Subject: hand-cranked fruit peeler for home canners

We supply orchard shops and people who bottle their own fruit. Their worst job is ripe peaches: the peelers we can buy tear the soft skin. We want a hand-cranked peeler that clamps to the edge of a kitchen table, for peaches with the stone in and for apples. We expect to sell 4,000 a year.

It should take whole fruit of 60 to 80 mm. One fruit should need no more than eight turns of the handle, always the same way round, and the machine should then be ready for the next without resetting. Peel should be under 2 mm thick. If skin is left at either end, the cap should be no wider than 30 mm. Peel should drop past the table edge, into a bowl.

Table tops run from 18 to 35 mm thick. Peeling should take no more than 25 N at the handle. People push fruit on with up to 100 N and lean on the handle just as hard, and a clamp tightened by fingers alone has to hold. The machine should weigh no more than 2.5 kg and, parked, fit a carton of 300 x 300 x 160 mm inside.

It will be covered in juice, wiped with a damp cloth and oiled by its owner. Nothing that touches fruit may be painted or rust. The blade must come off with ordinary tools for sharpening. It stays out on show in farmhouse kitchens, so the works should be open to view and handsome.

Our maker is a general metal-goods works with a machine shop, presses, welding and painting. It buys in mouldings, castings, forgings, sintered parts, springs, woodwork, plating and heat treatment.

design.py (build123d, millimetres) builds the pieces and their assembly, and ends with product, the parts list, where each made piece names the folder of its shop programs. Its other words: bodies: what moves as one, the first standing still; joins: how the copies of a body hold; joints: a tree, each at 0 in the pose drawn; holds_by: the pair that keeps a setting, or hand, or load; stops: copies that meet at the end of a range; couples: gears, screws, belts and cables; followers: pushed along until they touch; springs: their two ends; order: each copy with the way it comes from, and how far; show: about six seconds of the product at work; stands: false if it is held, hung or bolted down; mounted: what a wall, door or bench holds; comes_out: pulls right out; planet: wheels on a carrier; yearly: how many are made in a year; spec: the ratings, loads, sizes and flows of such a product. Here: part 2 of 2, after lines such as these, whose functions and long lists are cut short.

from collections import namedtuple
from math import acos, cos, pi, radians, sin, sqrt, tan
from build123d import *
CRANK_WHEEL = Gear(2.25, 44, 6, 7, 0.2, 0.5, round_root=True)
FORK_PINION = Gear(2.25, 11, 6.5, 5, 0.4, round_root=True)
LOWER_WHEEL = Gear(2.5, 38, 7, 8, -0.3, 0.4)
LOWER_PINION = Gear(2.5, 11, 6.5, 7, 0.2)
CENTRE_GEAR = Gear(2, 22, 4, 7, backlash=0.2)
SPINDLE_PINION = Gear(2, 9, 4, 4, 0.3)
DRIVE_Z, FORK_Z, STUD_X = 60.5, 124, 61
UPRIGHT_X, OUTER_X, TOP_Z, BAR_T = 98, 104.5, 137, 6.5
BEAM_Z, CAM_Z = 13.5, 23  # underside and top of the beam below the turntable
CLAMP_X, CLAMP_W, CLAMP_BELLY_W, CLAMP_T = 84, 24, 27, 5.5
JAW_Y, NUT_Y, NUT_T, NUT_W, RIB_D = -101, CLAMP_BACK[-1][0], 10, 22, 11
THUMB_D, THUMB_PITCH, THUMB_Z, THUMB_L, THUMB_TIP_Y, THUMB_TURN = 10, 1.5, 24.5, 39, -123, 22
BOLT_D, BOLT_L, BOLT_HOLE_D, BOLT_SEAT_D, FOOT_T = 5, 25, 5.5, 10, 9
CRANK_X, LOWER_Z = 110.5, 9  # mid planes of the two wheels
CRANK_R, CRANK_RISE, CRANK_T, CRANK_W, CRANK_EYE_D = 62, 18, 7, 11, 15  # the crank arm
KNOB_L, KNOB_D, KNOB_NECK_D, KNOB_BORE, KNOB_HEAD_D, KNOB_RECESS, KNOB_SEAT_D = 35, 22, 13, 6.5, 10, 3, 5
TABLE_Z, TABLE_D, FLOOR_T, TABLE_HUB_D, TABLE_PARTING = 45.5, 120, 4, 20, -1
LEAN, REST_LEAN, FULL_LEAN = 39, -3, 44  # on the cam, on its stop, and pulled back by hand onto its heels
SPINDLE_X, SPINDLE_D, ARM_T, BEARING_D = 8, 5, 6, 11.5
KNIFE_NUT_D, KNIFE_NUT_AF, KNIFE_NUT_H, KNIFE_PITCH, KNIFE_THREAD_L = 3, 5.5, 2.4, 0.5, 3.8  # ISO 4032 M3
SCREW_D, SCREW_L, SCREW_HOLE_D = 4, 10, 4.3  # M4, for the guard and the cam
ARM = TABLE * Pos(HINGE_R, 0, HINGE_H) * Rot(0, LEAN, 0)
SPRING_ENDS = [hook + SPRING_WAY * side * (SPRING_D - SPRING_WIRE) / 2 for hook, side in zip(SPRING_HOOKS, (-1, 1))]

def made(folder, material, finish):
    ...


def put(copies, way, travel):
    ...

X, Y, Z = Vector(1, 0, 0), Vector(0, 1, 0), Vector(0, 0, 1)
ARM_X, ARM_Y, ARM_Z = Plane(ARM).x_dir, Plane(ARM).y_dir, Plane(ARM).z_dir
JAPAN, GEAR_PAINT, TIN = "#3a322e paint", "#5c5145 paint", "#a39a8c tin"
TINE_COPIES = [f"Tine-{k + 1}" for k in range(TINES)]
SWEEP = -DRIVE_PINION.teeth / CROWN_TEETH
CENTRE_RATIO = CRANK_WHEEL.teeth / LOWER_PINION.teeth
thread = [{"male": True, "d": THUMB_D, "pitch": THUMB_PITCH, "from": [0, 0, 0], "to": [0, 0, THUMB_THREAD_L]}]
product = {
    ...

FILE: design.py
    "pieces": {
        "Frame": made("frame", "cast iron", JAPAN),
        "Clamp bracket": made("clamp_bracket", "ductile iron", JAPAN) | {"threads": [{"male": False, "d": THUMB_D, "pitch": THUMB_PITCH, "from": [0, NUT_Y, THUMB_Z], "to": [0, NUT_Y + NUT_T, THUMB_Z]}]},
        "Thumbscrew": made("thumbscrew", "ductile iron", "brass") | {"threads": thread},
        "Crank wheel": made("crank_wheel", "cast iron", GEAR_PAINT),
        "Knob": made("knob", "beech", "#35221f paint"),
        "Knob pin": made("knob_pin", "cold-heading steel C10C", "blackened steel"),
        "Drive shaft": made("drive_shaft", "steel C45", "blackened steel"),
        "Drive pinion": made("drive_pinion", "steel C45", GEAR_PAINT),
        "Fork shaft": made("fork_shaft", "stainless steel 420", "stainless steel"),
        "Fork pinion": made("fork_pinion", "sintered steel", GEAR_PAINT),
        "Fork hub": made("fork_hub", "stainless steel 304", "stainless steel"),
        "Tine": made("tine", "stainless spring steel 301", "stainless steel"),
        "Lower wheel": made("lower_wheel", "cast iron", JAPAN),
        "Wheel stud": made("wheel_stud", "steel C45", "blackened steel"),
        "Pivot sleeve": made("pivot_sleeve", "phosphor bronze", "bronze"),
        "Lift cam": made("lift_cam", "cast iron", JAPAN),
        "Lower pinion": made("lower_pinion", "steel C45", GEAR_PAINT),
        "Centre shaft": made("centre_shaft", "stainless steel 303", "stainless steel"),
        "Centre gear": made("centre_gear", "cast iron", TIN),
        "Turntable": made("turntable", "cast iron", TIN),
        "Knife arm": made("knife_arm", "alloy steel 42CrMo4", TIN),
        "Spindle": made("spindle", "stainless steel 303", "stainless steel"),
        "Spindle pinion": made("spindle_pinion", "steel C45", TIN),
        "Knife": made("knife", "stainless steel 420", "stainless steel"),
        "Guard": made("guard", "cast steel", TIN),
        "Arm spring": made("arm_spring", "stainless steel 304", "blackened steel"),
        "Pivot pin": made("pivot_pin", "stainless steel 304", "stainless steel"),
        "Knife nut": {"bought": f"ISO4032 M{KNIFE_NUT_D}", "material": "stainless steel 304", "finish": "stainless steel"},
        "Bracket screw": {"bought": f"ISO4762 M{BOLT_D}x{BOLT_L}", "finish": "blackened steel"},
        "Cam screw": {"bought": f"ISO4762 M{SCREW_D}x{SCREW_L}"},
        "Guard screw": {"bought": f"ISO1580 M{SCREW_D}x{SCREW_L} slotted pan head screw", "material": "stainless steel 304", "finish": "stainless steel", "grams": 1.6,
                        "threads": [{"male": True, "d": SCREW_D, "pitch": 0.7, "from": [0, 0, 0], "to": [0, 0, -SCREW_L]}]},
    },
    "bodies": {
        "frame": ["Frame-1"],
        "thumbscrew": ["Thumbscrew-1"],
        "crank": ["Crank wheel-1", "Drive shaft-1", "Drive pinion-1", "Knob pin-1"],
        "knob": ["Knob-1"],
        "fork": ["Fork shaft-1", "Fork pinion-1", "Fork hub-1", *TINE_COPIES],
        "lower wheel": ["Lower wheel-1"],
        "centre": ["Centre shaft-1", "Lower pinion-1", "Centre gear-1"],
        "turntable": ["Turntable-1", "Arm spring-1"],  # the spring stretches between this body and the arm
        "arm": ["Knife arm-1", "Guard-1", "Guard screw-1", "Pivot pin-1", "Pivot pin-2"],
        "knife": ["Spindle-1", "Spindle pinion-1", "Knife-1", "Knife nut-1"],
    },
    # Every press fit is knurled, the tines are soft-soldered, and the four fixing screws have thread locker
    "joins": [[*pair.split(", "), "press"] for pair in (
        "Drive shaft-1, Crank wheel-1", "Drive shaft-1, Drive pinion-1", "Knob pin-1, Crank wheel-1", "Fork shaft-1, Fork pinion-1", "Fork shaft-1, Fork hub-1",
        "Wheel stud-1, Frame-1", "Pivot sleeve-1, Frame-1", "Centre shaft-1, Lower pinion-1", "Centre shaft-1, Centre gear-1",
        "Pivot pin-1, Knife arm-1", "Pivot pin-2, Knife arm-1", "Spindle-1, Spindle pinion-1")]
    + [[name, "Fork hub-1", "solder"] for name in TINE_COPIES],
    "joints": [
        {"name": "crank", "type": "hinge", "on": "frame", "moves": "crank", "at": [OUTER_X, 0, DRIVE_Z], "axis": -X, "holds_by": "hand"},
        {"name": "knob", "type": "hinge", "on": "crank", "moves": "knob", "at": [CRANK_X + CRANK_RISE + KNOB_L / 2, CRANK_R, DRIVE_Z], "axis": X},
        {"name": "fork", "type": "hinge", "on": "frame", "moves": "fork", "at": [OUTER_X, 0, FORK_Z], "axis": -X},
        {"name": "lower wheel", "type": "hinge", "on": "frame", "moves": "lower wheel", "at": [STUD_X, 0, LOWER_Z], "axis": Z},
        {"name": "centre", "type": "hinge", "on": "frame", "moves": "centre", "at": [0, 0, CAM_Z], "axis": Z},
        {"name": "turntable", "type": "hinge", "on": "frame", "moves": "turntable", "at": [0, 0, TABLE_Z], "axis": Z},
        {"name": "arm", "type": "hinge", "on": "turntable", "moves": "arm", "at": ARM.position, "axis": ARM_Y, "range": [REST_LEAN - LEAN, FULL_LEAN - LEAN]},
        {"name": "knife", "type": "hinge", "on": "arm", "moves": "knife", "at": (ARM * Pos(SPINDLE_X, 0, 30)).position, "axis": ARM_Z},
        # Ends on the table, or else where the thread runs out
        {"name": "clamp", "type": "screw", "on": "frame", "moves": "thumbscrew", "at": [CLAMP_X, NUT_Y, THUMB_Z], "axis": Y, "pitch": THUMB_PITCH, "range": [-7200, 1800], "comes_out": True},
    ],
    "stops": [{"joint": "arm", "at": REST_LEAN - LEAN, "between": ["Knife arm-1", "Turntable-1"]},
              {"joint": "arm", "at": FULL_LEAN - LEAN, "between": ["Knife arm-1", "Turntable-1"]}],
    "couples": [
        {"follows": "fork", "drive": "crank", "ratio": -CRANK_WHEEL.teeth / FORK_PINION.teeth, "between": ["Fork pinion-1", "Crank wheel-1"]},
        {"follows": "turntable", "drive": "crank", "ratio": SWEEP, "between": ["Turntable-1", "Drive pinion-1"]},
        {"follows": "lower wheel", "drive": "crank", "ratio": -CRANK_WHEEL.teeth / LOWER_WHEEL.teeth, "between": ["Lower wheel-1", "Crank wheel-1"]},
        {"follows": "centre", "drive": "lower wheel", "ratio": -LOWER_WHEEL.teeth / LOWER_PINION.teeth, "between": ["Lower pinion-1", "Lower wheel-1"]},
        {"follows": "knife", "drive": "centre", "ratio": -CENTRE_GEAR.teeth / SPINDLE_PINION.teeth * (1 - SWEEP / CENTRE_RATIO), "between": ["Spindle pinion-1", "Centre gear-1"], "planet": True},
    ],
    "followers": [{"joint": "arm", "between": ["Knife arm-1", "Lift cam-1"], "toward": -1}],
    "springs": [{"copy": "Arm spring-1", "from": ["turntable", SPRING_ENDS[0]], "to": ["arm", SPRING_ENDS[1]]}],
    "order": [
        put("Frame-1", Z, 10), put("Clamp bracket-1", -Y, 20), put("Bracket screw-1, Bracket screw-2", Y, 35),
        put("Lift cam-1", Z, 20), put("Cam screw-1", Z, 20),
        put("Lower wheel-1", -Z, 15), put("Wheel stud-1", -Z, 30),
        {"group": "table", "steps": [
            put("Turntable-1", Z, 10),
            {"group": "knife arm", "steps": [
                put("Knife arm-1", Z, 10), put("Spindle-1", ARM_Z, 70), put("Spindle pinion-1", -ARM_Z, 35), put("Knife-1", ARM_Z, 10), put("Knife nut-1", ARM_Z, 10),
                put("Guard-1", ARM_X, 30), put("Guard screw-1", ARM_X, 15)]},
            put("@knife arm", Z, 40), put("Pivot pin-1", -ARM_Y, 12), put("Pivot pin-2", ARM_Y, 12)]},
        put("@table", Z, 30), put("Pivot sleeve-1", Z, 45),
        {"group": "crank", "steps": [put("Crank wheel-1", Z, 10), put("Drive shaft-1", -X, 20), put("Knob-1", X, 10), put("Knob pin-1", X, 50)]},
        put("@crank", X, 65), put("Drive pinion-1", -X, 10),
        {"group": "centre", "steps": [put("Centre shaft-1", Z, 10), put("Centre gear-1", Z, 10)]},
        put("@centre", Z, 60), put("Lower pinion-1", -Z, 15),
        {"group": "fork drive", "steps": [put("Fork shaft-1", Z, 10), put("Fork pinion-1", X, 10)]},
        put("@fork drive", X, 90),
        {"group": "fork", "steps": [put("Fork hub-1", Z, 10), put(", ".join(TINE_COPIES), -X, 10)]},
        put("@fork", -X, 10),
        put("Arm spring-1", Z, 20),  # hooked into the eye, then stretched over the horn
        put("Thumbscrew-1", -Y, 35),
    ],
    "show": [{"move": {"clamp": 1800}, "seconds": 1}, {"move": {"crank": -360 / SWEEP}, "seconds": 6, "steady": True}],
    "stands": False,
    "mounted": ["Clamp bracket-1"],  # squeezed onto a table's edge by the thumbscrew, with -y downward
    "spec": {"size": [230, 256, 140], "grams": 2110, "loads": [
        {"joint": "crank", "newtons": 25}, {"joint": "clamp", "newton_metres": 2},
        {"on": "Knob-1", "newtons": 100, "way": -Y}, {"on": "Fork hub-1", "newtons": 100, "way": X}]},
}
